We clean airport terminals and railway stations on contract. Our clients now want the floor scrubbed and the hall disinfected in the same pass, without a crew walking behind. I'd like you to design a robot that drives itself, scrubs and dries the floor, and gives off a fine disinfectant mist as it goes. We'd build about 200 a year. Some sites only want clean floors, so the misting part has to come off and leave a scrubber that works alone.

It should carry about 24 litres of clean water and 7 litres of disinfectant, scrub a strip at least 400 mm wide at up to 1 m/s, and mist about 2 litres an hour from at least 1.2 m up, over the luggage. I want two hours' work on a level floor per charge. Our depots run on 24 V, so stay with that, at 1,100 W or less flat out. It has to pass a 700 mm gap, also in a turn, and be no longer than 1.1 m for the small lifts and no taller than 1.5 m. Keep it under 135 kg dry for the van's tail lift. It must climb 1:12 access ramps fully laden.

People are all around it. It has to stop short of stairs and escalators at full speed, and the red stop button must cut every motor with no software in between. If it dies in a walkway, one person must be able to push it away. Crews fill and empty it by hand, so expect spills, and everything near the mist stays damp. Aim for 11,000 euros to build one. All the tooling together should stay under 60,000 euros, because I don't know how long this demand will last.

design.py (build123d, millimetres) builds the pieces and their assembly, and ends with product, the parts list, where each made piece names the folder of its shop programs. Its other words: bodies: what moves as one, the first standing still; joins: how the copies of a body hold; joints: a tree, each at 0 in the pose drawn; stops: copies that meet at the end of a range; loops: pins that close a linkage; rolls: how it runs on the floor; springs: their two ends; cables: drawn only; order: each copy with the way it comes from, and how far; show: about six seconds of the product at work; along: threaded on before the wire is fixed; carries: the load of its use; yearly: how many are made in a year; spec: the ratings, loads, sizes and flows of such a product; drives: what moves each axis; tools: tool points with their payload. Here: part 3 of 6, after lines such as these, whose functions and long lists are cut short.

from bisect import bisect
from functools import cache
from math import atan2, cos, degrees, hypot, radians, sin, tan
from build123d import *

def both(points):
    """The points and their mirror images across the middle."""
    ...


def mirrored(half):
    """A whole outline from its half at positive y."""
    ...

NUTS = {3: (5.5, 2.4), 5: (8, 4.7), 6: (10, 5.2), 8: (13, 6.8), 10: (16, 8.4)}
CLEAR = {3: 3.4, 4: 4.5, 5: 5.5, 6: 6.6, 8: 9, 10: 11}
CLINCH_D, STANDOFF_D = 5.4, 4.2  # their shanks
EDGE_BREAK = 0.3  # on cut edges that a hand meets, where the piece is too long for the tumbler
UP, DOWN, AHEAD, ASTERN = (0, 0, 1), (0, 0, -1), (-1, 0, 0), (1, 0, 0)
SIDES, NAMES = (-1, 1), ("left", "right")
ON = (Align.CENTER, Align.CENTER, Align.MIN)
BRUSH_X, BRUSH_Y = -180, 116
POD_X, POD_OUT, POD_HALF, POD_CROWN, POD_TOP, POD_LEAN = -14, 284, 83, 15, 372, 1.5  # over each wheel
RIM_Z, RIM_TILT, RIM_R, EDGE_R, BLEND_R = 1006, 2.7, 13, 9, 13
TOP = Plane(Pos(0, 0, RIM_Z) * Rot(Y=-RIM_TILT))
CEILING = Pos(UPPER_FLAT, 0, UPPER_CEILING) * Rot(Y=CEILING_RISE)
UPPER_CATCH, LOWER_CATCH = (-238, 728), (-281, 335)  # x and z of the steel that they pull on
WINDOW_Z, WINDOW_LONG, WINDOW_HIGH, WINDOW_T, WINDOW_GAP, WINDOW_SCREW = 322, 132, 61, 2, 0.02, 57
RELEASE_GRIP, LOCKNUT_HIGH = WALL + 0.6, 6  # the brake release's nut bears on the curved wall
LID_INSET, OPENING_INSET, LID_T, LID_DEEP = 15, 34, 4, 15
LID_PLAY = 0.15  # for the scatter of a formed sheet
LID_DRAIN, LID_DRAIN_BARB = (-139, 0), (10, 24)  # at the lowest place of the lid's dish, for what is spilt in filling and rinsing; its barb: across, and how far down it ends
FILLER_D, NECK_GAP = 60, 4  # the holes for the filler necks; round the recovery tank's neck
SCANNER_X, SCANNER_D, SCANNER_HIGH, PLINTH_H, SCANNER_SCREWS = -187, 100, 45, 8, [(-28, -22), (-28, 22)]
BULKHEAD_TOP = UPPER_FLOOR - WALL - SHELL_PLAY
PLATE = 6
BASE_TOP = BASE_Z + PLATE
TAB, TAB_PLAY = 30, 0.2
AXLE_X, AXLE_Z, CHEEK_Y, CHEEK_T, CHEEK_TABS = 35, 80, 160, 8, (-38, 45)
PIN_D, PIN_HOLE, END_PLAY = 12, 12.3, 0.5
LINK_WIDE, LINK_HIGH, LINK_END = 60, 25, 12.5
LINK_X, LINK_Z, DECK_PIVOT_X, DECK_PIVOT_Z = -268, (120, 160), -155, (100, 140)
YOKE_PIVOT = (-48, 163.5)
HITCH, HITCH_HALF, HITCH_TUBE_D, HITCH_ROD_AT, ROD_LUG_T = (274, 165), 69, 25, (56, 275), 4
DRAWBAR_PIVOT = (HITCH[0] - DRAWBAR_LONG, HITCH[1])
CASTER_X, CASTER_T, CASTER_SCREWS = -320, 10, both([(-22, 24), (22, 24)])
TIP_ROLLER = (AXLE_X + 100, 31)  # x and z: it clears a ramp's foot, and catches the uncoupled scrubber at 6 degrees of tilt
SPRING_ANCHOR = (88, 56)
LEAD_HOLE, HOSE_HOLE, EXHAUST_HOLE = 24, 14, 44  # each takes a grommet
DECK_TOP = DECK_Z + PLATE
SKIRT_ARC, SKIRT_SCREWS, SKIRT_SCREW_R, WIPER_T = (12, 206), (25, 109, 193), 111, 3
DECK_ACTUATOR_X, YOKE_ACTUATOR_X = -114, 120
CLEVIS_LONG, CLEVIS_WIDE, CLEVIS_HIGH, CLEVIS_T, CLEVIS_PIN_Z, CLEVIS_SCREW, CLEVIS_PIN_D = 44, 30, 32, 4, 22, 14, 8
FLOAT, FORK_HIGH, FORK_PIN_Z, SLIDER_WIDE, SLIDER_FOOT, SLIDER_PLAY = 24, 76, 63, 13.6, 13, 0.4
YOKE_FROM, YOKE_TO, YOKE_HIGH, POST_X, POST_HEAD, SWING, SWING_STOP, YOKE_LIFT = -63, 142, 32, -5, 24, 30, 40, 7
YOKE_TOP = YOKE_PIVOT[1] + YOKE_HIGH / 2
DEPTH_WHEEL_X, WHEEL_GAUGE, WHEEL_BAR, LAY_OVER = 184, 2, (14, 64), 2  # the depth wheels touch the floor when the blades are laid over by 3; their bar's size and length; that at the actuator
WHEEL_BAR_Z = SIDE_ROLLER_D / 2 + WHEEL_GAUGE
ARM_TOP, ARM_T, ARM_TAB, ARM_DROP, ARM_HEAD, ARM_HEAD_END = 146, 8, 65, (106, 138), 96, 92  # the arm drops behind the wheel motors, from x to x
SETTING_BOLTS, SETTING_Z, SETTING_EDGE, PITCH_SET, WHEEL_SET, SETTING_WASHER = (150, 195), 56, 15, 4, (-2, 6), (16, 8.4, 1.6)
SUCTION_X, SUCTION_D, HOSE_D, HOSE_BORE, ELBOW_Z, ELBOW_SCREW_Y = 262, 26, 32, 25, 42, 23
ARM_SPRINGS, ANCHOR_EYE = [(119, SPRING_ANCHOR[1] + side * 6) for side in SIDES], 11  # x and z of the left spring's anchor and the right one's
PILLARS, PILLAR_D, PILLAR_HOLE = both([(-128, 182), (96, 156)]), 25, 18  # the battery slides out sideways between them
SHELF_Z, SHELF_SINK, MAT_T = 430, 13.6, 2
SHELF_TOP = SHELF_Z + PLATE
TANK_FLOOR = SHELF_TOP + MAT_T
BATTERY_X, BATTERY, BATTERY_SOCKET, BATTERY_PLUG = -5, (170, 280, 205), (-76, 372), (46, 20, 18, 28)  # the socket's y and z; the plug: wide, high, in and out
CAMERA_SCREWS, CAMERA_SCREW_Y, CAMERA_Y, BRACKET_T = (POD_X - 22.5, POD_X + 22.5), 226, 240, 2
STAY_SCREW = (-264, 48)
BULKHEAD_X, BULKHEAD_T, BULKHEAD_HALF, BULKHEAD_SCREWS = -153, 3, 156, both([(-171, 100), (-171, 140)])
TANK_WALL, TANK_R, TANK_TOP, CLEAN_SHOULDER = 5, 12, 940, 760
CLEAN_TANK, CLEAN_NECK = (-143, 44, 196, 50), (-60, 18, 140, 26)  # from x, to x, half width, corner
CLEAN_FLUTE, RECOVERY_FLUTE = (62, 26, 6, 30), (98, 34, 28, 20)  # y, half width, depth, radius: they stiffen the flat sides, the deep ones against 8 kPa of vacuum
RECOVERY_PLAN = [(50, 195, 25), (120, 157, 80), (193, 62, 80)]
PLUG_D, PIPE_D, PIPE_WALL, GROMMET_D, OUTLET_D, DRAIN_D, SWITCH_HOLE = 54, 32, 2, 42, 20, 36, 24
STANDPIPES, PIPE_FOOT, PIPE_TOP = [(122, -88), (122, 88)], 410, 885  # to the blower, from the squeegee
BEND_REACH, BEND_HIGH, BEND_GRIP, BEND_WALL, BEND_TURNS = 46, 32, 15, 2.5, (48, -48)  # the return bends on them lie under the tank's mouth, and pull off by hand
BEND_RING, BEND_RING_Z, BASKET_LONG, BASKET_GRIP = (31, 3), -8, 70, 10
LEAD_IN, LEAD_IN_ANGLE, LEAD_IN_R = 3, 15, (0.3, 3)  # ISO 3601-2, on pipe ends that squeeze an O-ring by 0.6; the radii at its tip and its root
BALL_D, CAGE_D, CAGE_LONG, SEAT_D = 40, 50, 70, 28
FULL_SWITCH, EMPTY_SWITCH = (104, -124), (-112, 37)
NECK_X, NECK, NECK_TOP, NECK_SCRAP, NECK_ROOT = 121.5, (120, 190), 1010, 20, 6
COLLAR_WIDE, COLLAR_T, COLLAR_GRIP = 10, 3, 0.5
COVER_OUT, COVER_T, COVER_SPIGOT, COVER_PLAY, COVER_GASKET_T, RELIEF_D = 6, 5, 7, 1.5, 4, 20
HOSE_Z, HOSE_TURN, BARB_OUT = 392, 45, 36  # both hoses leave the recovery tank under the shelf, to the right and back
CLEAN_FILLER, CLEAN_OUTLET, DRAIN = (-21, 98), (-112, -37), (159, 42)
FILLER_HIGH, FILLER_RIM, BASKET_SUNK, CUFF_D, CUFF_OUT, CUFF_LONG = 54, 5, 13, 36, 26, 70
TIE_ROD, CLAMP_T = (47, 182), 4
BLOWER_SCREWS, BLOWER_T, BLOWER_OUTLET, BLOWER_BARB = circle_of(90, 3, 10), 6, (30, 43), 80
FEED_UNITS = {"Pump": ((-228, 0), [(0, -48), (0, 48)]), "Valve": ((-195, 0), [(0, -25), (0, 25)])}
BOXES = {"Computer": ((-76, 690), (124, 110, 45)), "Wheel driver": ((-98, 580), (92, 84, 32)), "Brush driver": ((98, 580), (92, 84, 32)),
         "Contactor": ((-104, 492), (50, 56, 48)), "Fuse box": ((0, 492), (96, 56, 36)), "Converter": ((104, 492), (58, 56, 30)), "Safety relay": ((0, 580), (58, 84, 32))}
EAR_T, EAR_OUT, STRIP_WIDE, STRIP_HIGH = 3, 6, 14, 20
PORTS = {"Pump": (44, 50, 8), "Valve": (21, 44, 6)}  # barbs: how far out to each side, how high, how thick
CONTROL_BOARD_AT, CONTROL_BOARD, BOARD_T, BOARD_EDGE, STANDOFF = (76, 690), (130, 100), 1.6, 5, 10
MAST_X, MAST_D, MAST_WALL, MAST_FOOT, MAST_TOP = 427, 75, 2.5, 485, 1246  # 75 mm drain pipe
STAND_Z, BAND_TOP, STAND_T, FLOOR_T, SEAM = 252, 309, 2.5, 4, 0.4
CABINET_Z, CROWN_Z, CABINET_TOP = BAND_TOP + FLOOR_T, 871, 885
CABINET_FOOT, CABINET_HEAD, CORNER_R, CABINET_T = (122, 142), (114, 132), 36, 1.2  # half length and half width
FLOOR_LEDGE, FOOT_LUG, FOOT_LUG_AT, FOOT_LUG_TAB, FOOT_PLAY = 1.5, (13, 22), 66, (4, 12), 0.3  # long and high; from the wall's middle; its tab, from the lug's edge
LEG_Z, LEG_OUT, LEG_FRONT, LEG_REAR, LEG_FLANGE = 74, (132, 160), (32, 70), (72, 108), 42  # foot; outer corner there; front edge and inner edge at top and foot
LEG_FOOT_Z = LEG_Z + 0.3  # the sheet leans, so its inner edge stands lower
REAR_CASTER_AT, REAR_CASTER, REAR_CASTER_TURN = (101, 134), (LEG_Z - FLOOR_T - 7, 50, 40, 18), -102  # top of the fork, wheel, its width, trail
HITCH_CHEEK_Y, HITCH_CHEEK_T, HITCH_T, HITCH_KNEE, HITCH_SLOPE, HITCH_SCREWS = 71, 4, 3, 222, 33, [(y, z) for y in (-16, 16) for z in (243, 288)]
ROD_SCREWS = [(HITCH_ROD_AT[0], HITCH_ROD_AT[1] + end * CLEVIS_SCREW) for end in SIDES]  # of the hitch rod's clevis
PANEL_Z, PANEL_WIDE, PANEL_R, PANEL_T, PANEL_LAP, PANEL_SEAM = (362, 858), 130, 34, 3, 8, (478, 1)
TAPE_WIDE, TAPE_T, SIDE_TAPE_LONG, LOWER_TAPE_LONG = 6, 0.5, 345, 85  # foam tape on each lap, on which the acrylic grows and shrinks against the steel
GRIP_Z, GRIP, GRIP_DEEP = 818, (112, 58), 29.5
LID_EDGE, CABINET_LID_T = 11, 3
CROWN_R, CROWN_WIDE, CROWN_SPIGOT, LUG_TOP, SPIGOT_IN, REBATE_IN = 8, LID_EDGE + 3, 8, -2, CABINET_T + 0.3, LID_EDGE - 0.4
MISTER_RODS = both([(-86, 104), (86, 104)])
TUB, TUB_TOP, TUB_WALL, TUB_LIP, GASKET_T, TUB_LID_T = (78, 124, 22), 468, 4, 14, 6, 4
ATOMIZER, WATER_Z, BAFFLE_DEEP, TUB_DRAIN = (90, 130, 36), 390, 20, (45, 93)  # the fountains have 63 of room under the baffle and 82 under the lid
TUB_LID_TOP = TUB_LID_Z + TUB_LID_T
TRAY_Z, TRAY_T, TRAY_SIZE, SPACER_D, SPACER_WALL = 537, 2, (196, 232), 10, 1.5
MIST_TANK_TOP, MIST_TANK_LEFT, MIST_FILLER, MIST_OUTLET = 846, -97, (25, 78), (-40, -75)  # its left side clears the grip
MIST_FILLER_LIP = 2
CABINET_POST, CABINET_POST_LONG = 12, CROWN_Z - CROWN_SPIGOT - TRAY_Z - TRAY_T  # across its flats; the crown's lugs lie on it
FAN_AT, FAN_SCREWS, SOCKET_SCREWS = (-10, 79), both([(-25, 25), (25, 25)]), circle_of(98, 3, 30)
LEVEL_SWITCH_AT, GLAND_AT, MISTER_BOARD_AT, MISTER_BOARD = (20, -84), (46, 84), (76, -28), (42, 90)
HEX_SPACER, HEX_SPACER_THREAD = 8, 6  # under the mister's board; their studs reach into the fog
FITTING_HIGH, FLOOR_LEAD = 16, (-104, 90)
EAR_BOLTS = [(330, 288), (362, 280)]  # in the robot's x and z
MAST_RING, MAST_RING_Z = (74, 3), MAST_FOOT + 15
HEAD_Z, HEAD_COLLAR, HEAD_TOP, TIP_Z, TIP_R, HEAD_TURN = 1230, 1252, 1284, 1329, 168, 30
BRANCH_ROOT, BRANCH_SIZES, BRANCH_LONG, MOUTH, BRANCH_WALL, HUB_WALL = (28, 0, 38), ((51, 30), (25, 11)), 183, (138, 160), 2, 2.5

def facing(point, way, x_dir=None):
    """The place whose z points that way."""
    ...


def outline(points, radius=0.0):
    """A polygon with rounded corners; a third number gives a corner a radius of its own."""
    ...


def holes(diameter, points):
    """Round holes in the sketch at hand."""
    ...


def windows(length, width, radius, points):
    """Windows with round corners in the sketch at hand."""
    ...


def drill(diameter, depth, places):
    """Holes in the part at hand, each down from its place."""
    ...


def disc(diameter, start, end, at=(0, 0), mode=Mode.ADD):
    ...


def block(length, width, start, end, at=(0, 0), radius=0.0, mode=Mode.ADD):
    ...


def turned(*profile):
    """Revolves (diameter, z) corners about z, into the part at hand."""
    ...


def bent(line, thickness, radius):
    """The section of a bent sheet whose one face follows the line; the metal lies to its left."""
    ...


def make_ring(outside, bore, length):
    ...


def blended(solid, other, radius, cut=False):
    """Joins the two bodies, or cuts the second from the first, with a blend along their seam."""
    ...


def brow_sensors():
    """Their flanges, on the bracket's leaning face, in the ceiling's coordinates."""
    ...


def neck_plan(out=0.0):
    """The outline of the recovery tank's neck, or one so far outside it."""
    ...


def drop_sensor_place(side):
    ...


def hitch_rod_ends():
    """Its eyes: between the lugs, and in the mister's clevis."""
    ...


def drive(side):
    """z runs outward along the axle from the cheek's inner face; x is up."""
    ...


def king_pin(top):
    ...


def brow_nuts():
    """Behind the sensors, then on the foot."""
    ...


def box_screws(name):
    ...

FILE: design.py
def board_screws(size):
    """At the corners, and in the middle of a long side."""
    return both([(end * (size[0] / 2 - BOARD_EDGE), size[1] / 2 - BOARD_EDGE) for end in ((-1, 0, 1) if size[0] > 100 else SIDES)])

def make_bulkhead():
    """Carries the electrics; its head bears the 3D scanner and ends in the door's upper catch."""
    back, head = BULKHEAD_X + BULKHEAD_T, BULKHEAD_TOP
    on_front = lambda points: [facing((BULKHEAD_X, y, z), AHEAD) for y, z in points]
    with BuildPart() as panel:
        extrude(Plane.XZ * bent([(-184, SHELF_TOP), (back, SHELF_TOP), (back, head), (UPPER_CATCH[0], head), (UPPER_CATCH[0], UPPER_CATCH[1] - 14)], BULKHEAD_T, BULKHEAD_T), amount=BULKHEAD_HALF, both=True)
        for side in SIDES:
            block(120, 120, head - 26, head, (-190, side * 120), mode=Mode.SUBTRACT)
            block(60, 120, head - 80, head, (-230, side * 120), mode=Mode.SUBTRACT)
        with BuildSketch(Plane.XY.offset(SHELF_TOP)):
            with Locations((-184, 0)):
                RectangleRounded(42, 130, 6)
        extrude(amount=BULKHEAD_T, mode=Mode.SUBTRACT)
        drill(CLEAR[6], BULKHEAD_T, [(x, y, SHELF_TOP + BULKHEAD_T) for x, y in BULKHEAD_SCREWS])
        drill(CLEAR[5], BULKHEAD_T, [(SCANNER_X + x, y, head) for x, y in SCANNER_SCREWS])
        drill(14, BULKHEAD_T, [(SCANNER_X, 0, head)])
        hidden = [at + size / 2 * way - BOARD_EDGE * way for at, size, way in zip(CONTROL_BOARD_AT, CONTROL_BOARD, (-1, 1))]
        drill(10, BULKHEAD_T, [facing((UPPER_CATCH[0], *hidden), AHEAD)])  # lets a driver reach the board's screw behind the catch
        drill(CLINCH_D, BULKHEAD_T, on_front([p for name in BOXES for p in box_screws(name)]))
        drill(STANDOFF_D, BULKHEAD_T, on_front([(CONTROL_BOARD_AT[0] + y, CONTROL_BOARD_AT[1] + z) for y, z in board_screws(CONTROL_BOARD)]))
    return panel.part


def make_door_stay():
    """The door's lower catch, with the nut for its screw; the low camera looks through it."""
    x, z = LOWER_CATCH
    with BuildPart() as stay:
        extrude(Plane.XZ * bent([(x, z + 14), (x, BASE_TOP), (STAY_SCREW[0] + 9, BASE_TOP)], BRACKET_T, BRACKET_T), amount=58, both=True)
        drill(CLEAR[5], BRACKET_T, [(*p, BASE_TOP + BRACKET_T) for p in both([STAY_SCREW])])
        drill(CLINCH_D, BRACKET_T, [facing((x, 0, z), AHEAD)])
        with BuildSketch(Plane.YZ.offset(x)):
            with Locations((0, 272)):
                RectangleRounded(76, 96, 10)
        extrude(amount=BRACKET_T, mode=Mode.SUBTRACT)
    return stay.part


def make_camera_bracket():
    with BuildPart() as bracket:
        extrude(Plane.YZ * bent([(CAMERA_SCREW_Y - 9, BASE_TOP), (CAMERA_Y, BASE_TOP), (CAMERA_Y, WINDOW_Z + 13)], BRACKET_T, BRACKET_T), amount=34, both=True)
        drill(CLEAR[5], BRACKET_T, [(x - POD_X, CAMERA_SCREW_Y, BASE_TOP + BRACKET_T) for x in CAMERA_SCREWS])
        drill(CLEAR[3], BRACKET_T, [facing((x - POD_X, CAMERA_Y, WINDOW_Z), (0, 1, 0)) for x in CAMERA_SCREWS])
        drill(12, BRACKET_T, [facing((0, CAMERA_Y, WINDOW_Z), (0, 1, 0))])
    return bracket.part


def depth_camera():
    with BuildPart() as unit:
        block(90, 25, 0, 24, radius=10)
        drill(3, 5, [facing((x - POD_X, 0, 0), DOWN) for x in CAMERA_SCREWS])
        drill(10, 1, [(x, 0, 24) for x in (-26, 0, 26)])
    return unit.part


# ---------------------------------------------------------------- tanks: each form is the moulding, or with sunk the room in it


def rounded_ends(plan, start, end, radius):
    with BuildPart() as form:
        extrude(Plane.XY.offset(start) * plan, amount=end - start)
        fillet([e for face in form.faces().filter_by(Plane.XY) for e in face.edges()], radius)
    return form.part


def shrunk(plan, by):
    with BuildSketch() as sketch:
        add(plan)
        offset(amount=-by)
    return sketch.sketch


def flute(x, inward, y, half, deep, radius):
    """Its corners, from the middle of the tank's side outward."""
    return [(x + inward * deep * (1 - abs(k)), y + k * half, radius) for k in (-1, 0, 1)]


def tank_plan(sizes, fluted=False):
    start, end, half, corner = sizes
    return outline(mirrored([*flute(start, 1, *CLEAN_FLUTE) * fluted, (start, half), (end, half), *flute(end, -1, *CLEAN_FLUTE)[::-1] * fluted]), corner)


def clean_tank_form(sunk=0.0):
    with BuildPart() as form:
        add(rounded_ends(shrunk(tank_plan(CLEAN_TANK, fluted=True), sunk), TANK_FLOOR + sunk, CLEAN_SHOULDER - sunk, TANK_R - sunk))
        add(rounded_ends(shrunk(tank_plan(CLEAN_NECK), sunk), CLEAN_SHOULDER - 50, TANK_TOP - sunk, TANK_R - 2 - sunk))
        shoulder = [f for f in form.faces().filter_by(Plane.XY) if f.inner_wires()][0]
        fillet(shoulder.inner_wires()[0].edges(), 6 + sunk)
    return form.part


def recovery_tank_form(sunk=0.0):
    """Its neck is moulded shut, and longer than it stays."""
    plan = outline(mirrored(flute(RECOVERY_PLAN[0][0], 1, *RECOVERY_FLUTE) + RECOVERY_PLAN))
    vessel = rounded_ends(shrunk(plan, sunk), TANK_FLOOR + sunk, TANK_TOP - sunk, TANK_R - 2 - sunk)
    neck = rounded_ends(Pos(NECK_X, 0) * neck_plan(-sunk), TANK_TOP - 50, NECK_TOP + NECK_SCRAP - sunk, TANK_R - 2 - sunk)
    return blended(vessel.solid(), neck.solid(), NECK_ROOT + sunk)


def tank(form, wall, top, top_holes, floor_holes):
    """The holes are (diameter, place)."""
    box = form().bounding_box()
    with BuildPart() as part:
        add(form())
        add(form(wall), mode=Mode.SUBTRACT)
        for d, at in top_holes:
            disc(d, top - wall - 3, top + 1, at, Mode.SUBTRACT)
        for d, at in floor_holes:
            disc(d, box.min.Z - 1, box.min.Z + wall + 3, at, Mode.SUBTRACT)
    return part.part


CLEAN_HOLES = TANK_TOP, [(PLUG_D, CLEAN_FILLER)], [(OUTLET_D, CLEAN_OUTLET), (SWITCH_HOLE, EMPTY_SWITCH)]
RECOVERY_HOLES = TANK_TOP, [(SWITCH_HOLE, FULL_SWITCH)], [*((GROMMET_D, at) for at in STANDPIPES), (DRAIN_D, DRAIN)]


def make_clean_tank():
    """24 litres."""
    return tank(clean_tank_form, TANK_WALL, *CLEAN_HOLES)


def make_recovery_tank():
    """16 litres. Its switch stops the work at 13, and the ball shuts the blower off at 13.6."""
    with BuildPart() as part:
        add(tank(recovery_tank_form, TANK_WALL, *RECOVERY_HOLES))
        split(bisect_by=Plane.XY.offset(NECK_TOP), keep=Keep.BOTTOM)
    return part.part


def make_neck_collar():
    """Stretched over the neck, it lies on the top lid and shuts the gap between them."""
    with BuildPart() as collar:
        with BuildSketch():
            add(neck_plan(COLLAR_WIDE))
            add(neck_plan(-COLLAR_GRIP), mode=Mode.SUBTRACT)
        extrude(amount=COLLAR_T)
    return collar.part


def make_tank_cover():
    """Lifted off by its overhanging edge. Its spigot drops into the neck, and the vacuum draws it onto its gasket."""
    with BuildPart() as cover:
        extrude(neck_plan(COVER_OUT), amount=COVER_T)
        extrude(neck_plan(-TANK_WALL - COVER_PLAY), amount=-COVER_SPIGOT)
        disc(RELIEF_D, -COVER_SPIGOT, COVER_T, mode=Mode.SUBTRACT)
    return cover.part


def make_cover_gasket():
    with BuildPart() as gasket:
        with BuildSketch():
            add(neck_plan(COVER_PLAY))
            add(neck_plan(-TANK_WALL - COVER_PLAY), mode=Mode.SUBTRACT)
        extrude(amount=COVER_GASKET_T)
    return gasket.part


def relief_valve():
    """Pushed into the cover, whose top is z = 0."""
    under = -COVER_T - COVER_SPIGOT
    with BuildPart() as valve:
        turned((0, under - 4), (RELIEF_D - 2, under - 4), (RELIEF_D + 2.4, under - 1), (RELIEF_D + 1.6, under - 0.5), (RELIEF_D + 1.6, 0), (RELIEF_D + 8, 0), (RELIEF_D + 8, 2), (10, 2), (10, under - 2), (0, under - 2))
    return valve.part


def make_tank_clamp():
    x, y = TIE_ROD
    with BuildPart() as clamp:
        with BuildSketch():
            add(outline(mirrored([(-30, 34), (x - 33, 40), (x - 33, 150), (x - 14, y + 11), (x + 11, y + 11), (x + 36, 160), (x + 36, 128), (x + 4, 96)]), 8))
            holes(CLEAR[6], both([TIE_ROD]))
        extrude(amount=CLAMP_T)
    return clamp.part


def push_fit_pipe(d, wall, length, both_ends):
    """Its foot, or each end, has a rounded lead-in whose tip is smaller than the seal's bore."""
    bore, tip = d / 2 - wall, d / 2 - LEAD_IN * tan(radians(LEAD_IN_ANGLE))
    foot = [(tip, 0, LEAD_IN_R[0]), (d / 2, LEAD_IN, LEAD_IN_R[1])]
    top = [(r, length - z, radius) for r, z, radius in foot[::-1]] if both_ends else [(d / 2, length)]
    with BuildPart() as pipe:
        revolve(Plane.XZ * outline([(bore, 0), *foot, *top, (bore, length)]), Axis.Z)
    return pipe.part


def make_standpipe():
    return push_fit_pipe(PIPE_D, PIPE_WALL, PIPE_TOP - PIPE_FOOT, both_ends=True)


def vented_plug(d):
    with BuildPart() as plug:
        turned((0, -2), (d - 6, -2), (d - 6, -10), (d - 1, -10), (d + 1.6, -7), (d + 1.6, 0), (d + 7, 0), (d + 7, 4), (0, 4))
        block(6, 36, 4, 9, radius=2.5)
        drill(2, 6, [(14, 0, 4)])
    return plug.part


def filler_neck():
    """From the clean tank's top, at z = 0, up through the lid, on which its lip lies; the strainer hangs on its ledge."""
    top, bore = FILLER_HIGH + FILLER_RIM, PLUG_D - 10
    with BuildPart() as neck:
        turned((bore, -10), (PLUG_D - 1, -10), (PLUG_D + 1.6, -7), (PLUG_D + 1.6, 0), (FILLER_D + 0.6, 0), (FILLER_D + 0.6, top), (PLUG_D, top), (PLUG_D, top - BASKET_SUNK), (bore, top - BASKET_SUNK))
        add(Pos(0, 0, FILLER_HIGH) * Rot(Y=-RIM_TILT) * make_ring(FILLER_D + 8, FILLER_D - 2, 3))
    return neck.part


def mist_filler():
    """From the mist tank's top, at z = 0, up through the cabinet's lid, which its lip holds down."""
    lid, bore = CABINET_TOP - MIST_TANK_TOP, PLUG_D - 10
    with BuildPart() as neck:
        turned((bore, -10), (PLUG_D - 1, -10), (PLUG_D + 1.6, -7), (PLUG_D + 1.6, 0), (FILLER_D + 0.6, 0), (FILLER_D + 0.6, lid), (FILLER_D + 8, lid), (FILLER_D + 8, lid + MIST_FILLER_LIP),
               (PLUG_D, lid + MIST_FILLER_LIP), (PLUG_D, 12), (bore, 4))
    return neck.part


def strainer():
    """Its rim lies on z = 0. The mesh is drawn as slots"""
    outside = PLUG_D - 12
    with BuildPart() as basket:
        turned((0, -80), (outside - 4, -80), (outside, 0), (PLUG_D - 1, 0), (PLUG_D - 1, 2), (outside - 3, 2), (outside - 7, -78), (0, -78))
        with Locations(*(Rot(Z=a) * Pos(0, 0, -44) for a in (0, 60, 120))):
            Box(PLUG_D, 12, 60, mode=Mode.SUBTRACT)
    return basket.part


def float_switch(long):
    """Its rubber bung is pushed into the tank's wall, whose outside is z = 0; its float is at the end of a stem so long."""
    with BuildPart() as unit:
        turned((0, -long), (20, -long), (20, 18 - long), (8, 18 - long), (8, -9), (SWITCH_HOLE - 2, -9), (SWITCH_HOLE + 2.4, -6), (SWITCH_HOLE + 1.2, -5.5), (SWITCH_HOLE + 1.2, 0),
               (SWITCH_HOLE + 8, 0), (SWITCH_HOLE + 8, 4), (12, 4), (12, 14), (0, 14))
    return unit.part


def pipe_grommet():
    """z = 0 is the tank's underside."""
    with BuildPart() as grommet:
        turned((PIPE_D - 0.8, -4), (GROMMET_D + 10, -4), (GROMMET_D + 10, 0), (GROMMET_D + 1, 0), (GROMMET_D + 1, 5.5), (GROMMET_D + 2.4, 6), (GROMMET_D - 2, 11), (PIPE_D - 0.8, 11))
    return grommet.part


def tank_outlet(hole, barb):
    with BuildPart() as outlet:
        turned((barb - 3, -26), (barb - 1, -26), (barb, -20), (barb, -8), (hole - 4, -4), (hole + 8, -4), (hole + 8, 0), (hole + 1.2, 0), (hole + 1.2, 5.5), (hole + 2.4, 6), (hole - 2, 9),
               (hole - 8, 9), (hole - 8, -1), (barb - 3, -4))
    return outlet.part


def barbed_elbow(drop):
    """Goes down from z = -4, and so far down turns into a barb along x; into the part at hand."""
    disc(HOSE_D, -drop - HOSE_D / 2, -4)
    with Locations(Pos(0, 0, -drop) * Rot(Y=90)):
        Cylinder(HOSE_BORE / 2, BARB_OUT, align=ON)
        Cylinder(HOSE_BORE / 2 - 1.5, BARB_OUT, align=ON, mode=Mode.SUBTRACT)
    disc(HOSE_BORE, -drop - HOSE_BORE / 2, 0, mode=Mode.SUBTRACT)


def drain_outlet():
    """z = 0 is the tank's underside."""
    with BuildPart() as outlet:
        turned((HOSE_BORE, -4), (DRAIN_D + 8, -4), (DRAIN_D + 8, 0), (DRAIN_D + 1.2, 0), (DRAIN_D + 1.2, 5.5), (DRAIN_D + 2.4, 6), (DRAIN_D - 2, 9), (DRAIN_D - 8, 9), (HOSE_BORE, 0))
        barbed_elbow(TANK_FLOOR - HOSE_Z)
    return outlet.part


def hose_elbow():
    """Pushed onto a standpipe, whose foot is z = 0."""
    with BuildPart() as elbow:
        turned((HOSE_BORE, -4), (PIPE_D + 8, -4), (PIPE_D + 8, 18), (PIPE_D + 1, 18), (PIPE_D - 2, 15), (PIPE_D - 2, 0), (HOSE_BORE, 0))
        barbed_elbow(PIPE_FOOT - HOSE_Z)
    return elbow.part


def return_bend(mouth):
    """Pushed onto a standpipe, whose top is z = 0, and held by its O-ring. It turns the flow over to a mouth that faces down, toward +x."""
    with BuildPart() as bend:
        for sunk, mode in ((0, Mode.ADD), (BEND_WALL, Mode.SUBTRACT)):
            with BuildSketch(Plane.XY.offset(sunk)):
                with Locations((BEND_REACH / 2, 0)):
                    SlotCenterToCenter(BEND_REACH, PIPE_D + 6 - 2 * sunk)
                with Locations((BEND_REACH, 0)):
                    Circle(CAGE_D / 2 + 1 - sunk)
            extrude(amount=BEND_HIGH - 2 * sunk, mode=mode)
        bore, groove = PIPE_D + 0.4, PIPE_D + 4.8
        turned((PIPE_D + 2, -BEND_GRIP), (PIPE_D + 10, -BEND_GRIP), (PIPE_D + 10, 0), (bore, 0), (bore, BEND_RING_Z + 2), (groove, BEND_RING_Z + 2),
               (groove, BEND_RING_Z - 2), (bore, BEND_RING_Z - 2), (bore, 1 - BEND_GRIP))
        disc(PIPE_D - 2 * PIPE_WALL, 0, BEND_WALL, mode=Mode.SUBTRACT)
        disc(mouth, 0, BEND_WALL, (BEND_REACH, 0), Mode.SUBTRACT)
    return bend.part


def float_shutoff():
    """The ball lies on the cage's floor. The water lifts it up against the seat, level with the pipe's top. The mesh sock round the cage, against spray and foam, is not drawn"""
    with BuildPart() as unit:
        add(return_bend(SEAT_D))
        disc(CAGE_D, -CAGE_LONG, 0, (BEND_REACH, 0))
        disc(CAGE_D - 2 * BEND_WALL, BEND_WALL - CAGE_LONG, 0, (BEND_REACH, 0), Mode.SUBTRACT)
        disc(SEAT_D, -CAGE_LONG, BEND_WALL - CAGE_LONG, (BEND_REACH, 0), Mode.SUBTRACT)
        for a in (30, 90, 150):
            with BuildSketch(Plane.XY.offset(8 - CAGE_LONG)):
                with Locations((BEND_REACH, 0)):
                    Rectangle(CAGE_D + 1, 14, rotation=a)
            extrude(amount=CAGE_LONG - 12, mode=Mode.SUBTRACT)
    return unit.part


def inlet_bend():
    """The basket is pushed onto the spigot under its mouth."""
    mouth = CAGE_D - 9
    with BuildPart() as bend:
        add(return_bend(mouth))
        disc(CAGE_D - 3.92, -BASKET_GRIP, 0, (BEND_REACH, 0))
        disc(mouth, -BASKET_GRIP, 0, (BEND_REACH, 0), Mode.SUBTRACT)
    return bend.part


def debris_basket():
    """Hangs under the inlet bend's mouth, at z = 0, and breaks the jet. Its mesh is drawn as slots, and its bayonet's lugs not at all"""
    with BuildPart() as basket:
        turned((0, -BASKET_LONG), (CAGE_D, -BASKET_LONG), (CAGE_D, 0), (CAGE_D - 4, 0), (CAGE_D - 4, 2 - BASKET_LONG), (0, 2 - BASKET_LONG))
        with Locations(*(Rot(Z=a) * Pos(0, 0, 4 - BASKET_LONG) for a in range(0, 180, 20))):
            Box(CAGE_D + 1, 3, BASKET_LONG - BASKET_GRIP - 6, align=ON, mode=Mode.SUBTRACT)
    return basket.part


def float_ball():
    with BuildPart() as ball:
        Sphere(BALL_D / 2)
    return ball.part


def blower():
    """Hangs under the shelf at z = 0; it draws from above, through a grommet, and blows out through a barb that points down."""
    with BuildPart() as unit:
        turned((GROMMET_D, 0), (102, 0), (102, -BLOWER_T), (78, -BLOWER_T), (78, -62), (66, -66), (66, -118), (0, -118), (0, -50), (GROMMET_D + 4, -50), (GROMMET_D + 4, -5), (GROMMET_D, -5))
        disc(HOSE_D + 4, -58, -20, BLOWER_OUTLET)
        disc(HOSE_BORE, -BLOWER_BARB, -58, BLOWER_OUTLET)
        disc(HOSE_BORE - 3, -BLOWER_BARB, -24, BLOWER_OUTLET, Mode.SUBTRACT)
        drill(CLEAR[5], BLOWER_T, [(x, y, 0) for x, y in BLOWER_SCREWS])
    return unit.part


def feed_unit(name, wide):
    """Pump or valve on its foot, with a hose barb at each end; the valve is fed from above."""
    screws, long, high = FEED_UNITS[name][1], 2 * PORTS[name][0] - 16, PORTS[name][1] + 12
    with BuildPart() as unit:
        block(wide - 8, 2 * screws[1][1] + 12, 0, EAR_T, radius=3)
        block(wide, long, EAR_T, high, radius=wide / 2 - 1)
        with Locations(Pos(0, 0, high - 12) * Rot(X=90)):
            Cylinder(PORTS[name][2] / 2, long + 16)
            Cylinder(PORTS[name][2] / 2 - 1, long + 16, mode=Mode.SUBTRACT)
        if name == "Valve":
            disc(8, high, high + 8)
            drill(3.6, 20, [(0, 0, high + 8)])
        drill(CLEAR[4], EAR_T, [(x, y, EAR_T) for x, y in screws])
    return unit.part


# ---------------------------------------------------------------- electrics


def battery():
    """No metal of it can be touched: its poles lie deep in a keyed socket in its front, behind the door."""
    wide, high, deep, _ = BATTERY_PLUG
    foot = BATTERY_SOCKET[1] - BASE_TOP - high / 2
    with BuildPart() as pack:
        block(*BATTERY[:2], 0, BATTERY[2], radius=8)
        chamfer(pack.faces().sort_by(Axis.Z)[-1].edges(), 3)
        block(deep, wide, foot, foot + high, ((deep - BATTERY[0]) / 2, BATTERY_SOCKET[0]), mode=Mode.SUBTRACT)
    return pack.part


def battery_plug():
    """z = 0 is the battery's face."""
    wide, high, deep, out = BATTERY_PLUG
    with BuildPart() as plug:
        block(wide + 0.06, high + 0.06, -deep, 0)
        block(wide + 4, high + 4, 0, out, radius=3)
    return plug.part


def on_bulkhead(at, out=0.0):
    return facing((BULKHEAD_X - out, *at), AHEAD, (0, -1, 0))


def electric_box(name):
    """A cased unit with two ears, fins on its face and a terminal strip at top and bottom."""
    wide, high, deep = BOXES[name][1]
    with BuildPart() as unit:
        block(wide + 4 * EAR_OUT - 2, 18, 0, EAR_T, radius=3)
        block(wide, high - 2 * STRIP_WIDE, 0, deep, radius=3)
        block(wide - 10, high, 0, STRIP_HIGH)
        for k in range(int(wide // 12) - 1):
            block(4, high - 2 * STRIP_WIDE - 10, deep - 4, deep, (12 * k - 6 * (wide // 12 - 2), 0), mode=Mode.SUBTRACT)
        drill(CLEAR[4], EAR_T, [(end * (wide / 2 + EAR_OUT), 0, EAR_T) for end in SIDES])
    return unit.part


def bare_board(size):
    with BuildPart() as board:
        with BuildSketch():
            Rectangle(*size)
            holes(3.2, board_screws(size))
        extrude(amount=BOARD_T)
    return board.part


def make_control_board():
    return bare_board(CONTROL_BOARD)


# ---------------------------------------------------------------- the mister's stand: a weldment


def corners(half, radius):
    return outline(both([(-half[0], half[1]), (half[0], half[1])])[:2] + [(half[0], half[1]), (-half[0], half[1])], radius)


def make_stand_band():
    """One strip, welded shut at the back; a tongue in front takes the hitch."""
    x, y = CABINET_FOOT
    with BuildPart() as band:
        extrude(Plane.XY.offset(STAND_Z) * bent([(x, SEAM / 2), (x, y), (-x, y), (-x, -y), (x, -y), (x, -SEAM / 2)], STAND_T, CORNER_R - STAND_T), amount=BAND_TOP - STAND_Z)
        extrude(Plane.YZ.offset(-x) * outline([(-40, STAND_Z + 1), (-40, 230, 6), (40, 230, 6), (40, STAND_Z + 1)]), amount=STAND_T)
        drill(CLEAR[5], STAND_T, [facing((-x, y, z), AHEAD) for y, z in HITCH_SCREWS + ROD_SCREWS])
    return band.part


def foot_lugs():
    """On the floor, at each lug's outer edge; x points inward."""
    inside = [half - CABINET_T - FOOT_PLAY for half in CABINET_FOOT]
    return [Rot(Z=90 * k) * Pos(-inside[k % 2], side * FOOT_LUG_AT) for k in range(4) for side in SIDES]


def make_foot_lug():
    """Tabbed and welded into the floor; its slope leads the cabinet's wall down outside it."""
    (long, high), (start, end) = FOOT_LUG, FOOT_LUG_TAB
    with BuildPart() as lug:
        with BuildSketch():
            add(outline([(0, 0), (start, 0), (start, 1 - FLOOR_T), (end, 1 - FLOOR_T), (end, 0), (long, 0), (long, high, 2), (4, high, 2), (0, high / 2, 4)]))
        extrude(amount=FLOOR_T)
    return lug.part


def make_stand_floor():
    with BuildPart() as floor:
        with BuildSketch():
            add(corners([half + FLOOR_LEDGE for half in CABINET_FOOT], CORNER_R + FLOOR_LEDGE))
            with Locations(*(lug * Pos(sum(FOOT_LUG_TAB) / 2, 0) for lug in foot_lugs())):
                Rectangle(FOOT_LUG_TAB[1] - FOOT_LUG_TAB[0] + TAB_PLAY, FLOOR_T + TAB_PLAY, mode=Mode.SUBTRACT)
            holes(CLEAR[6], MISTER_RODS)
            windows(18, 52, 7, both([(end * 100, 32) for end in SIDES]))
            holes(LEAD_HOLE, [FLOOR_LEAD])
            holes(OUTLET_D + 10, [TUB_DRAIN])
        extrude(amount=FLOOR_T)
    return floor.part


def make_stand_web():
    """Runs under the floor from band to band, and takes the hitch's bending."""
    x = CABINET_FOOT[0] - STAND_T - 0.1
    with BuildPart() as web:
        with BuildSketch():
            add(outline([(-x, STAND_Z + 4), (x, STAND_Z + 4), (x, BAND_TOP), (-x, BAND_TOP)]))
            holes(CLEAR[8], shifted((-MAST_X, 0), EAR_BOLTS))
        extrude(amount=HITCH_CHEEK_T)
    return web.part


def leg_line(z):
    """The leg's outer face in plan: front flange, side, back."""
    t = (STAND_Z - z) / (STAND_Z - LEG_Z)
    mix = lambda top, foot: top + t * (foot - top)
    x, y, front = mix(CABINET_FOOT[0], LEG_OUT[0]), mix(CABINET_FOOT[1], LEG_OUT[1]), mix(*LEG_FRONT)
    return [(front, y - LEG_FLANGE, z), (front, y, z), (x, y, z), (x, mix(*LEG_REAR), z)]


def folded(low, high, thickness, radii):
    """Sheet whose outer face runs between two lines of corners, with these outer radii; the metal lies to the right of the lines."""
    with BuildPart() as solid:
        loft([Face(Wire.make_polygon(line)) for line in (low, high)], ruled=True)
        for k, radius in enumerate(radii, 1):
            fillet(solid.edges().sort_by_distance((Vector(low[k]) + Vector(high[k])) / 2)[0], radius)
    open_side = solid.faces().sort_by_distance(sum((Vector(line[k]) for line in (low, high) for k in (0, -1)), Vector()) / 4)[0]
    outer = [f for f in solid.faces() if f != open_side and abs(f.normal_at().Z) < 0.9]
    return Solid.thicken(Shell(outer), -thickness)


def make_right_leg():
    with BuildPart() as leg:
        add(folded(leg_line(LEG_FOOT_Z), leg_line(STAND_Z), STAND_T, (2 * STAND_T, CORNER_R)))
    return leg.part


def make_left_leg():
    with BuildPart() as leg:
        add(make_right_leg())
        mirror(about=Plane.XZ, mode=Mode.REPLACE)
    return leg.part


def make_leg_foot():
    (front, _, _), _, (x, y, _), _ = leg_line(LEG_Z)
    with BuildPart() as foot:
        with BuildSketch():
            add(outline([(front, LEG_REAR[1] + 6, 6), (front, y, 5), (x, y, CORNER_R), (x, LEG_REAR[1], 2), (front + 16, LEG_REAR[1], 6)]))
            holes(10.5, [REAR_CASTER_AT])
        extrude(amount=FLOOR_T)
    return foot.part


def make_hitch_plate():
    x, run = -CABINET_FOOT[0], 36
    with BuildPart() as plate:
        extrude(Plane.XZ * bent([(x - run * sin(radians(HITCH_SLOPE)), HITCH_KNEE - run * cos(radians(HITCH_SLOPE))), (x, HITCH_KNEE), (x, BAND_TOP)], HITCH_T, HITCH_T),
                amount=HITCH_CHEEK_Y, both=True)
        drill(CLEAR[5], HITCH_T, [facing((x - HITCH_T, y, z), AHEAD) for y, z in HITCH_SCREWS + ROD_SCREWS])
    return plate.part


def make_hitch_cheek():
    """In the robot's x and z. Its ear reaches up behind the band, to the stand's web."""
    front = MAST_X - CABINET_FOOT[0] - HITCH_T
    with BuildPart() as cheek:
        with BuildSketch():
            add(outline([(front, STAND_Z - 1, 2), (front, HITCH_KNEE + 1, 4), (front - (HITCH_KNEE + 1 - 149) * tan(radians(HITCH_SLOPE)) - 6, 149, 5), (326, 149, 6),
                         (337, 180, 10), (337, 238, 10), (375, 264, 10), (375, BAND_TOP - 6, 8), (front + 8, BAND_TOP - 6, 4), (front + 8, STAND_Z - 1, 1.5)]))
            holes(CLEAR[8], EAR_BOLTS)
            holes(PIN_HOLE, [HITCH])
        extrude(amount=HITCH_CHEEK_T)
    return cheek.part


def rear_caster_stem():
    top = LEG_Z - FLOOR_T
    with BuildPart() as stem:
        turned((0, REAR_CASTER[0]), (44, REAR_CASTER[0]), (44, top - 3), (24, top), (10, top), (10, top + 24), (8, top + 25), (0, top + 25))
        king_pin(REAR_CASTER[0])
    return stem.part


# ---------------------------------------------------------------- cabinet


SIDE_LEAN = degrees(atan2(CABINET_FOOT[1] - CABINET_HEAD[1], CROWN_Z - CABINET_Z))


def on_side(z, sunk=0.0):
    """A place on the cabinet's left face, or so far under it, with y upward."""
    return Pos(0, -CABINET_FOOT[1], CABINET_Z) * Rot(X=90 - SIDE_LEAN) * Pos(0, z - CABINET_Z, -sunk)


def cabinet_window(sunk=0.0, grow=0.0):
    with BuildSketch(Plane(on_side(sum(PANEL_Z) / 2, sunk))) as window:
        RectangleRounded(PANEL_WIDE + 2 * grow, PANEL_Z[1] - PANEL_Z[0] + 2 * grow, PANEL_R + grow)
    return window.sketch


def cabinet_sheet():
    """One sheet with four rolled corners, welded shut at the back."""
    with BuildPart() as cabinet:
        for by, mode in ((0, Mode.ADD), (CABINET_T, Mode.SUBTRACT)):
            loft([Plane.XY.offset(z) * corners([h - by for h in half], CORNER_R - by) for half, z in ((CABINET_FOOT, CABINET_Z), (CABINET_HEAD, CROWN_Z))], ruled=True, mode=mode)
        block(40, SEAM, CABINET_Z, CROWN_Z, (CABINET_FOOT[0], 0), mode=Mode.SUBTRACT)
        extrude(cabinet_window(), amount=5, both=True, mode=Mode.SUBTRACT)
    return cabinet.part


def make_cabinet():
    """The window's edge, beside the grip, is broken; the stand's floor and the crown cover its foot and head."""
    with BuildPart() as cabinet:
        add(cabinet_sheet())
        extrude(cabinet_window(-EDGE_BREAK, 2 * EDGE_BREAK), amount=-3 * EDGE_BREAK, taper=45, mode=Mode.SUBTRACT)
    return cabinet.part


def black_panel(side):
    """The part above (1) or below (-1) the seam."""
    middle = sum(PANEL_Z) / 2
    with BuildPart() as panel:
        with BuildSketch():
            RectangleRounded(PANEL_WIDE + 2 * PANEL_LAP, PANEL_Z[1] - PANEL_Z[0] + 8, PANEL_R)
            with Locations((0, GRIP_Z - middle)):
                SlotOverall(*GRIP, mode=Mode.SUBTRACT)
            split(bisect_by=Plane((0, PANEL_SEAM[0] - middle + side * PANEL_SEAM[1] / 2, 0), z_dir=(0, side, 0)))
        extrude(amount=PANEL_T)
    return panel.part


def make_side_panel():
    return black_panel(1)


def make_lower_panel():
    return black_panel(-1)


def panel_tape(long):
    with BuildPart() as tape:
        block(TAPE_WIDE, long, 0, TAPE_T)
    return tape.part


def tape_places(side, long):
    """On both laps of the panel above (1) or below (-1) the seam, from the seam on."""
    y = PANEL_SEAM[0] - sum(PANEL_Z) / 2 + side * (PANEL_SEAM[1] + long) / 2
    return [SIDE_PANEL * Pos(edge * (PANEL_WIDE + PANEL_LAP) / 2, y, PANEL_T) for edge in SIDES]


def make_grip():
    """A pocket for the hand; its flange is glued behind the panel at z = 0, and its rim shows."""
    with BuildPart() as grip:
        for grow, start, end, mode in ((5, -2, 0, Mode.ADD), (-0.3, -GRIP_DEEP, PANEL_T + 1, Mode.ADD), (-3, 2.5 - GRIP_DEEP, PANEL_T + 1, Mode.SUBTRACT)):
            with BuildSketch(Plane.XY.offset(start)):
                SlotOverall(GRIP[0] + 2 * grow, GRIP[1] + 2 * grow)
            extrude(amount=end - start, mode=mode)
        fillet(grip.faces().filter_by(Plane.XY).sort_by(Axis.Z)[1].edges(), 10)
    return grip.part


def inside_head(by):
    return corners([half - by for half in CABINET_HEAD], CORNER_R - by)


def crown_opening():
    x, y = (half - CROWN_WIDE - 0.5 for half in CABINET_HEAD)
    return outline(mirrored([(-x, y - 42), (42 - x, y), (x - 42, y), (x, y - 42)]), 12)


def make_crown():
    """The cabinet's rounded shoulder: a spigot below, a rebate for the lid, and a lug for each post."""
    high = CABINET_TOP - CROWN_Z
    with BuildPart() as crown:
        extrude(inside_head(0), amount=high)
        fillet(crown.faces().sort_by(Axis.Z)[-1].edges(), CROWN_R)
        extrude(inside_head(SPIGOT_IN), amount=-CROWN_SPIGOT)
        extrude(Plane.XY.offset(high - CABINET_LID_T) * inside_head(REBATE_IN), amount=CABINET_LID_T, mode=Mode.SUBTRACT)
        extrude(Plane.XY.offset(LUG_TOP) * inside_head(CROWN_WIDE), amount=high - LUG_TOP, mode=Mode.SUBTRACT)
        extrude(Plane.XY.offset(-CROWN_SPIGOT) * crown_opening(), amount=CROWN_SPIGOT, mode=Mode.SUBTRACT)
        drill(CLEAR[6], CROWN_SPIGOT, [(x, y, 0) for x, y in MISTER_RODS])
    return crown.part


def make_cabinet_post():
    """Screws onto a rod and clamps the tank's tray; the crown is screwed to its top."""
    with BuildPart() as post:
        with BuildSketch():
            RegularPolygon(CABINET_POST / 2, 6, major_radius=False)
        extrude(amount=CABINET_POST_LONG)
        drill(6, PILLAR_HOLE, [facing((0, 0, 0), DOWN), facing((0, 0, CABINET_POST_LONG), UP)])
    return post.part


def make_cabinet_lid():
    """The tank is filled through it; for service the filler neck is pulled out, and the lid is lifted by that hole. The fan draws through the gap round the mast and the floor's slots."""
    with BuildPart() as lid:
        with BuildSketch():
            add(inside_head(LID_EDGE))
            holes(MAST_D + 0.6, [(0, 0)])
            holes(FILLER_D, [MIST_FILLER])
        extrude(amount=CABINET_LID_T)
    return lid.part

# ---------------------------------------------------------------- mist chamber, tank and mast


def dimple(sunk):
    """A rounded hump in the tub's floor; four of them keep the atomizer in its place."""
    foot, crown, slope = 7, 3, 60
    reach = (foot + crown) * sin(radians(slope))
    with BuildPart() as hump:
        with BuildSketch(Plane.XZ):
            with BuildLine():
                top = CenterArc((0, foot - (foot + crown) * cos(radians(slope))), crown + sunk, 90, -slope)
                root = CenterArc((reach, foot), foot - sunk, 270 - slope, slope)
                Polyline(root @ 1, (reach, -1), (0, -1), top @ 0)
            make_face()
        revolve(axis=Axis.Z)
    return hump.part


def tub_form(sunk=0.0):
    x, y = (side / 2 + 9 for side in ATOMIZER[:2])
    with BuildPart() as form:
        add(rounded_ends(corners((TUB[0] - sunk, TUB[1] - sunk), TUB[2] - sunk), CABINET_Z + sunk, TUB_TOP - sunk, 7 - sunk))
        add([Pos(*at, CABINET_Z) * dimple(sunk) for at in ((x, 0), (-x, 0), (0, y), (0, -y))], mode=Mode.SUBTRACT)
    return form.part


def tub_mouth():
    return corners((TUB[0] - TUB_LIP, TUB[1] - TUB_LIP), TUB[2] - TUB_LIP)


def make_mist_tub():
    with BuildPart() as tub:
        add(tub_form())
        add(tub_form(TUB_WALL), mode=Mode.SUBTRACT)
        extrude(Plane.XY.offset(TUB_TOP - 10) * tub_mouth(), amount=12, mode=Mode.SUBTRACT)
        disc(OUTLET_D, CABINET_Z - 1, CABINET_Z + TUB_WALL + 3, TUB_DRAIN, Mode.SUBTRACT)
    return tub.part


def make_tub_gasket():
    with BuildPart() as gasket:
        with BuildSketch():
            add(corners((TUB[0] - 4, TUB[1] - 4), TUB[2] - 4))
            add(tub_mouth(), mode=Mode.SUBTRACT)
        extrude(amount=GASKET_T)
    return gasket.part


def shifted(at, points):
    return [(at[0] + x, at[1] + y) for x, y in points]


def make_tub_lid():
    with BuildPart() as lid:
        with BuildSketch():
            RectangleRounded(TRAY_SIZE[0] + 8, 2 * TUB[1], 20)
            holes(CLEAR[6], MISTER_RODS)
            holes(MAST_D, [(0, 0)])
            holes(54, [FAN_AT])
            holes(4, shifted(FAN_AT, FAN_SCREWS) + SOCKET_SCREWS)
            holes(3, shifted(MISTER_BOARD_AT, board_screws(MISTER_BOARD)))
            holes(12, [MIST_OUTLET, LEVEL_SWITCH_AT, GLAND_AT])
        extrude(amount=TUB_LID_T)
    return lid.part


def make_mast_socket():
    """On the tub's lid at z = 0; the baffle that hangs under it stops large drops. The mast pulls out of its O-ring."""
    seat, ring_z, groove = MAST_FOOT - TUB_LID_TOP, MAST_RING_Z - TUB_LID_TOP, MAST_D + 4.8
    with BuildPart() as socket:
        turned((MAST_D - 6, -BAFFLE_DEEP), (MAST_D - 0.6, -BAFFLE_DEEP), (MAST_D - 0.6, 0), (MAST_D + 10, 0), (MAST_D + 10, seat + 24), (MAST_D + 2, seat + 24), (MAST_D + 0.6, seat + 22),
               (MAST_D + 0.6, ring_z + 2), (groove, ring_z + 2), (groove, ring_z - 2), (MAST_D + 0.6, ring_z - 2), (MAST_D + 0.6, seat), (MAST_D - 6, seat))
        disc(MAST_D - 0.6, -BAFFLE_DEEP - 3, -BAFFLE_DEEP)
        with Locations(*(Rot(Z=a) * Pos(0, 0, -BAFFLE_DEEP) for a in (0, 90))):
            Box(MAST_D + 2, 42, BAFFLE_DEEP - TUB_LID_T, align=ON, mode=Mode.SUBTRACT)
        for x, y in SOCKET_SCREWS:
            disc(20, 0, 4, (0.94 * x, 0.94 * y))
        disc(MAST_D - 6, 0, 4, mode=Mode.SUBTRACT)
        drill(CLEAR[4], 4, [(x, y, 4) for x, y in SOCKET_SCREWS])
    return socket.part


def make_tray_spacer():
    return make_ring(SPACER_D, SPACER_D - 2 * SPACER_WALL, TRAY_Z - TUB_LID_TOP)


def make_tank_tray():
    with BuildPart() as tray:
        with BuildSketch():
            RectangleRounded(*TRAY_SIZE, 12)
            holes(CLEAR[6], MISTER_RODS)
            holes(MAST_D + 1, [(0, 0)])
            holes(OUTLET_D + 10, [MIST_OUTLET])
        extrude(amount=TRAY_T)
    return tray.part


def mist_tank_form(sunk=0.0):
    """A horseshoe round the mast."""
    x, y, slot = TRAY_SIZE[0] / 2, TRAY_SIZE[1] / 2, MAST_D / 2 + 3
    plan = outline([(-x, y, 62), (x - 22, y, 40), *mirrored([(x - 22, slot, 14), (-slot, slot, slot - 1)]), (x - 22, MIST_TANK_LEFT, 30), (-x, MIST_TANK_LEFT, 30)])
    return rounded_ends(shrunk(plan, sunk), TRAY_Z + TRAY_T + sunk, MIST_TANK_TOP - sunk, 8 - sunk)


MIST_HOLES = MIST_TANK_TOP, [(PLUG_D, MIST_FILLER)], [(OUTLET_D, MIST_OUTLET)]


def make_mist_tank():
    """7 litres."""
    return tank(mist_tank_form, TUB_WALL, *MIST_HOLES)


def make_mast():
    return push_fit_pipe(MAST_D, MAST_WALL, MAST_TOP - MAST_FOOT, both_ends=False)


BRANCH_WAY = (Vector(TIP_R, 0, TIP_Z - HEAD_Z) - BRANCH_ROOT).normalized()
BRANCH_SEATS = [Rot(Z=90 * k) * facing(BRANCH_ROOT, BRANCH_WAY, (0, 1, 0)) for k in range(4)]


def branch_section(sizes, sunk, at=0.0):
    return Plane.XY.offset(at) * outline([(x * (sizes[0] / 2 - sunk), y * (sizes[1] / 2 - sunk)) for x, y in ((-1, -1), (1, -1), (1, 1), (-1, 1))], 0.42 * sizes[1] - sunk)


def branch_form(sunk):
    """A flattened horn that tapers along z; its mouth is cut back on top, so that it looks upward."""
    with BuildPart() as horn:
        loft([branch_section(BRANCH_SIZES[0], sunk), branch_section(BRANCH_SIZES[1], sunk, BRANCH_LONG)], ruled=True)
        extrude(Plane.YZ * outline([(20, MOUTH[0]), (3, MOUTH[0]), (-3, MOUTH[1]), (-20, MOUTH[1]), (-20, 200), (20, 200)]), amount=30, both=True, mode=Mode.SUBTRACT)
    return horn.part


def make_spray_branch():
    with BuildPart() as branch:
        add(branch_form(0))
        add(branch_form(BRANCH_WALL), mode=Mode.SUBTRACT)
    return branch.part


def hub_form(sunk):
    """A collar under a cap with four slanted seats; z = 0 is the collar's edge."""
    collar, top, seat = HEAD_COLLAR - HEAD_Z - sunk, HEAD_TOP - HEAD_Z - sunk, MAST_TOP - HEAD_Z
    with BuildPart() as form:
        turned((0, collar), (MAST_D + 5 - 4 * sunk, collar), (MAST_D - 8 - 2 * sunk, top), (0, top))
        for place in BRANCH_SEATS:
            split(bisect_by=Plane(place).offset(-sunk), keep=Keep.BOTTOM)
        if sunk:
            turned((0, 0), (MAST_D + 1.4, 0), (MAST_D + 0.3, 1), (MAST_D + 0.3, seat), (MAST_D - 2 * MAST_WALL, seat), (MAST_D - 2 * MAST_WALL, collar), (0, collar))
        else:
            disc(MAST_D + 5, 0, collar)
    return form.part


def make_spray_hub():
    """Each branch is glued over a spigot."""
    with BuildPart() as hub:
        add(hub_form(0))
        for place in BRANCH_SEATS:
            extrude(place * branch_section(BRANCH_SIZES[0], BRANCH_WALL + 0.2), amount=6, taper=5)
        add(hub_form(HUB_WALL), mode=Mode.SUBTRACT)
        for place in BRANCH_SEATS:
            extrude(place * branch_section(BRANCH_SIZES[0], BRANCH_WALL + 2.5, -HUB_WALL - 0.5), amount=HUB_WALL + 8, mode=Mode.SUBTRACT)
    return hub.part


def atomizer():
    """Six 1.7 MHz discs with their driver, potted in a steel case."""
    with BuildPart() as unit:
        block(*ATOMIZER[:2], 0, ATOMIZER[2], radius=8)
        drill(22, 3, [(x, y, ATOMIZER[2]) for x in (-22, 22) for y in (-42, 0, 42)])
    return unit.part


def lid_fitting(under, bore=0):
    """Comes up through a 12 mm hole in the tub's lid, whose top is z = 0; under is its profile below the lid."""
    with BuildPart() as unit:
        turned((0, under[0][1]), *under, (20, -TUB_LID_T), (12, -TUB_LID_T), (12, 9), (9, 9), (9, FITTING_HIGH), (0, FITTING_HIGH))
        if bore:
            drill(bore, FITTING_HIGH - under[0][1], [(0, 0, FITTING_HIGH)])
    return unit.part


def drain_cock():
    """Pushed into the tub's floor, whose underside is z = 0. It hangs inside the stand's band, with room for a jug beneath."""
    with BuildPart() as cock:
        turned((8, -56), (11, -56), (11, -44), (22, -40), (22, -4), (OUTLET_D + 8, -4), (OUTLET_D + 8, 0), (OUTLET_D + 1.2, 0), (OUTLET_D + 1.2, 4.5), (OUTLET_D + 2.4, 5), (OUTLET_D - 2, 7), (8, 7))
        block(10, 8, -34, -26, (12, 0))
        block(4, 10, -54, -24, (18, 0), radius=1.5)
    return cock.part


def locknut(d):
    with BuildPart() as part:
        with BuildSketch():
            RegularPolygon(d / 2 + 3, 6, major_radius=False)
            holes(d, [(0, 0)])
        extrude(amount=LOCKNUT_HIGH)
    return part.part


def mist_fan():
    with BuildPart() as fan:
        block(60, 60, 0, 25, radius=4)
        disc(56, 0, 25, mode=Mode.SUBTRACT)
        disc(26, 0, 23)
        with Locations(*(Rot(Z=a) * Pos(0, 0, 1.5) for a in (45, 135))):
            Box(60, 3, 3)
        drill(CLEAR[4], 25, [(x, y, 25) for x, y in FAN_SCREWS])
    return fan.part


def hex_spacer():
    """Stands on z = 0, with its stud below and a blind thread above."""
    with BuildPart() as spacer:
        with BuildSketch():
            RegularPolygon(NUTS[3][0] / 2, 6, major_radius=False)
        extrude(amount=HEX_SPACER)
        turned((0, -HEX_SPACER_THREAD), (2.4, -HEX_SPACER_THREAD), (3, 0.3 - HEX_SPACER_THREAD), (3, 0), (0, 0))
        drill(3, HEX_SPACER_THREAD, [(0, 0, HEX_SPACER)])
    return spacer.part


def make_mister_board():
    return bare_board(MISTER_BOARD)


# ---------------------------------------------------------------- where things stand


def pair_of(y, thickness=PLATE):
    """Two upright plates drawn in x and z, with their inner faces so far from the middle."""
    return [Pos(0, at, 0) * Rot(X=90) for at in (-y, y + thickness)]


def across(x, z, half):
    """The two ends of a hole along y, each looking outward."""
    return [facing((x, side * half, z), (0, side, 0)) for side in SIDES]


def pinned(x, z, half, side=-1):
    """A headed pin along y, its head on that side."""
    return facing((x, side * half, z), (0, side, 0))


def clipped(x, z, half, way, side=1):
    """Its E-clip, pushed on from that way."""
    return facing((x, side * (half + END_PLAY + 0.1), z), (0, side, 0), way)


def stretched(start, end):
    return facing(start, Vector(end) - Vector(start))


DRIVES = [drive(side) for side in SIDES]
BRUSHES = [Pos(BRUSH_X, side * BRUSH_Y, 0) for side in SIDES]
SKIRTS = [Pos(BRUSH_X, side * BRUSH_Y, 0) * Rot(Z=side * SKIRT_SCREWS[1]) for side in SIDES]
LINKS = [Pos(LINK_X, 0, z) * Rot(Y=degrees(atan2(LINK_Z[0] - DECK_PIVOT_Z[0], DECK_PIVOT_X - LINK_X))) for z in LINK_Z]
# pivot pins: frame's two for the links, the deck's two, the yoke's, the drawbar's; and the way each clip comes from
PIVOTS = [*((LINK_X, z, AHEAD) for z in LINK_Z), *((DECK_PIVOT_X, z, AHEAD) for z in DECK_PIVOT_Z), (*YOKE_PIVOT, AHEAD), (*DRAWBAR_PIVOT, DOWN)]
# the forks on deck and yoke, and the clevises over them under the shelf
FORKS = [Pos(DECK_ACTUATOR_X, 0, DECK_TOP), Pos(YOKE_ACTUATOR_X, 0, YOKE_TOP)]
CLEVISES = [Pos(x, 0, SHELF_Z) * Rot(X=180) for x in (DECK_ACTUATOR_X, YOKE_ACTUATOR_X)]
EYES = [(place * Pos(0, 0, z)).position for places, z in ((FORKS, FORK_PIN_Z), (CLEVISES, CLEVIS_PIN_Z)) for place in places]
ROD_ENDS = hitch_rod_ends()
ROD_CLEVIS = facing(ROD_ENDS[1] + (CLEVIS_PIN_Z, 0, 0), AHEAD, UP)
ON_ROD = Pos(0, HITCH_ROD_AT[0], 0)
# the screws of the depth wheels and of the tip rollers
ROLLER_SEATS = [*across(DEPTH_WHEEL_X, WHEEL_BAR_Z, WHEEL_BAR[1] / 2), *(place * Rot(X=180) for place in across(*TIP_ROLLER, CHEEK_Y))]
YOKE_STROKE = round((YOKE_ACTUATOR_X - YOKE_PIVOT[0]) * sin(radians(YOKE_LIFT)), 1)
CLEVIS_SIDES = (1, -1, 1, 1)  # the side that each pin comes from
DECK_SHUT, YOKE_SHUT = 244, 145  # the actuators, drawn in to their end switches, which end each lift
BUSHES = [*(place for x, z in [(LINK_X, LINK_Z[0]), (DECK_PIVOT_X, DECK_PIVOT_Z[0]), (LINK_X, LINK_Z[1]), (DECK_PIVOT_X, DECK_PIVOT_Z[1]), YOKE_PIVOT] for place in across(x, z, LINK_WIDE / 2)),
          Pos(POST_X, 0, YOKE_TOP), facing((POST_X, 0, YOKE_TOP - YOKE_HIGH), DOWN), *across(*HITCH, HITCH_HALF), *across(*DRAWBAR_PIVOT, LINK_WIDE / 2)]
# each centring spring's two anchors: on the trailing arm, and on the cheek
ANCHORS = [(facing((x, side * ARM_T / 2, z), (0, side, 0), UP), facing((SPRING_ANCHOR[0], side * CHEEK_Y, SPRING_ANCHOR[1]), (0, -side, 0), UP)) for side, (x, z) in zip(SIDES, ARM_SPRINGS)]
SPRING_ENDS = [[tuple((anchor * Pos(0, 0, ANCHOR_EYE)).position) for anchor in pair] for pair in ANCHORS]
SPRING_D, SPRING_WIRE, SPRING_COILS, SPRING_FREE = 12, 1, 51, 68
SPRING_LONG = round((Vector(SPRING_ENDS[0][1]) - Vector(SPRING_ENDS[0][0])).length)
SETTING_SEATS = [pinned(x, SETTING_Z, ARM_T / 2 + PLATE, side) for side in SIDES for x in SETTING_BOLTS]  # under the bolts' heads, then under their nuts
POD_CAMERAS = [Pos(POD_X, 0, 0) * Rot(Z=turn) for turn in (180, 0)]
CASTER = Pos(CASTER_X, 0, 0)
DROP_SENSORS = [*map(drop_sensor_place, SIDES), *(CEILING * sensor for sensor in brow_sensors())]
BROW_NUTS = [CEILING * place for place in brow_nuts()]
MISTER = Pos(MAST_X, 0, 0)
REAR_CASTERS = [MISTER * Pos(REAR_CASTER_AT[0], side * REAR_CASTER_AT[1], 0) * Rot(Z=REAR_CASTER_TURN) for side in SIDES]
ON_LID = TOP.location * Pos(0, 0, LID_T + LID_PLAY - LID_DEEP)
DRAIN_SEAT = ON_LID * Pos(*LID_DRAIN, -LID_PLAY)
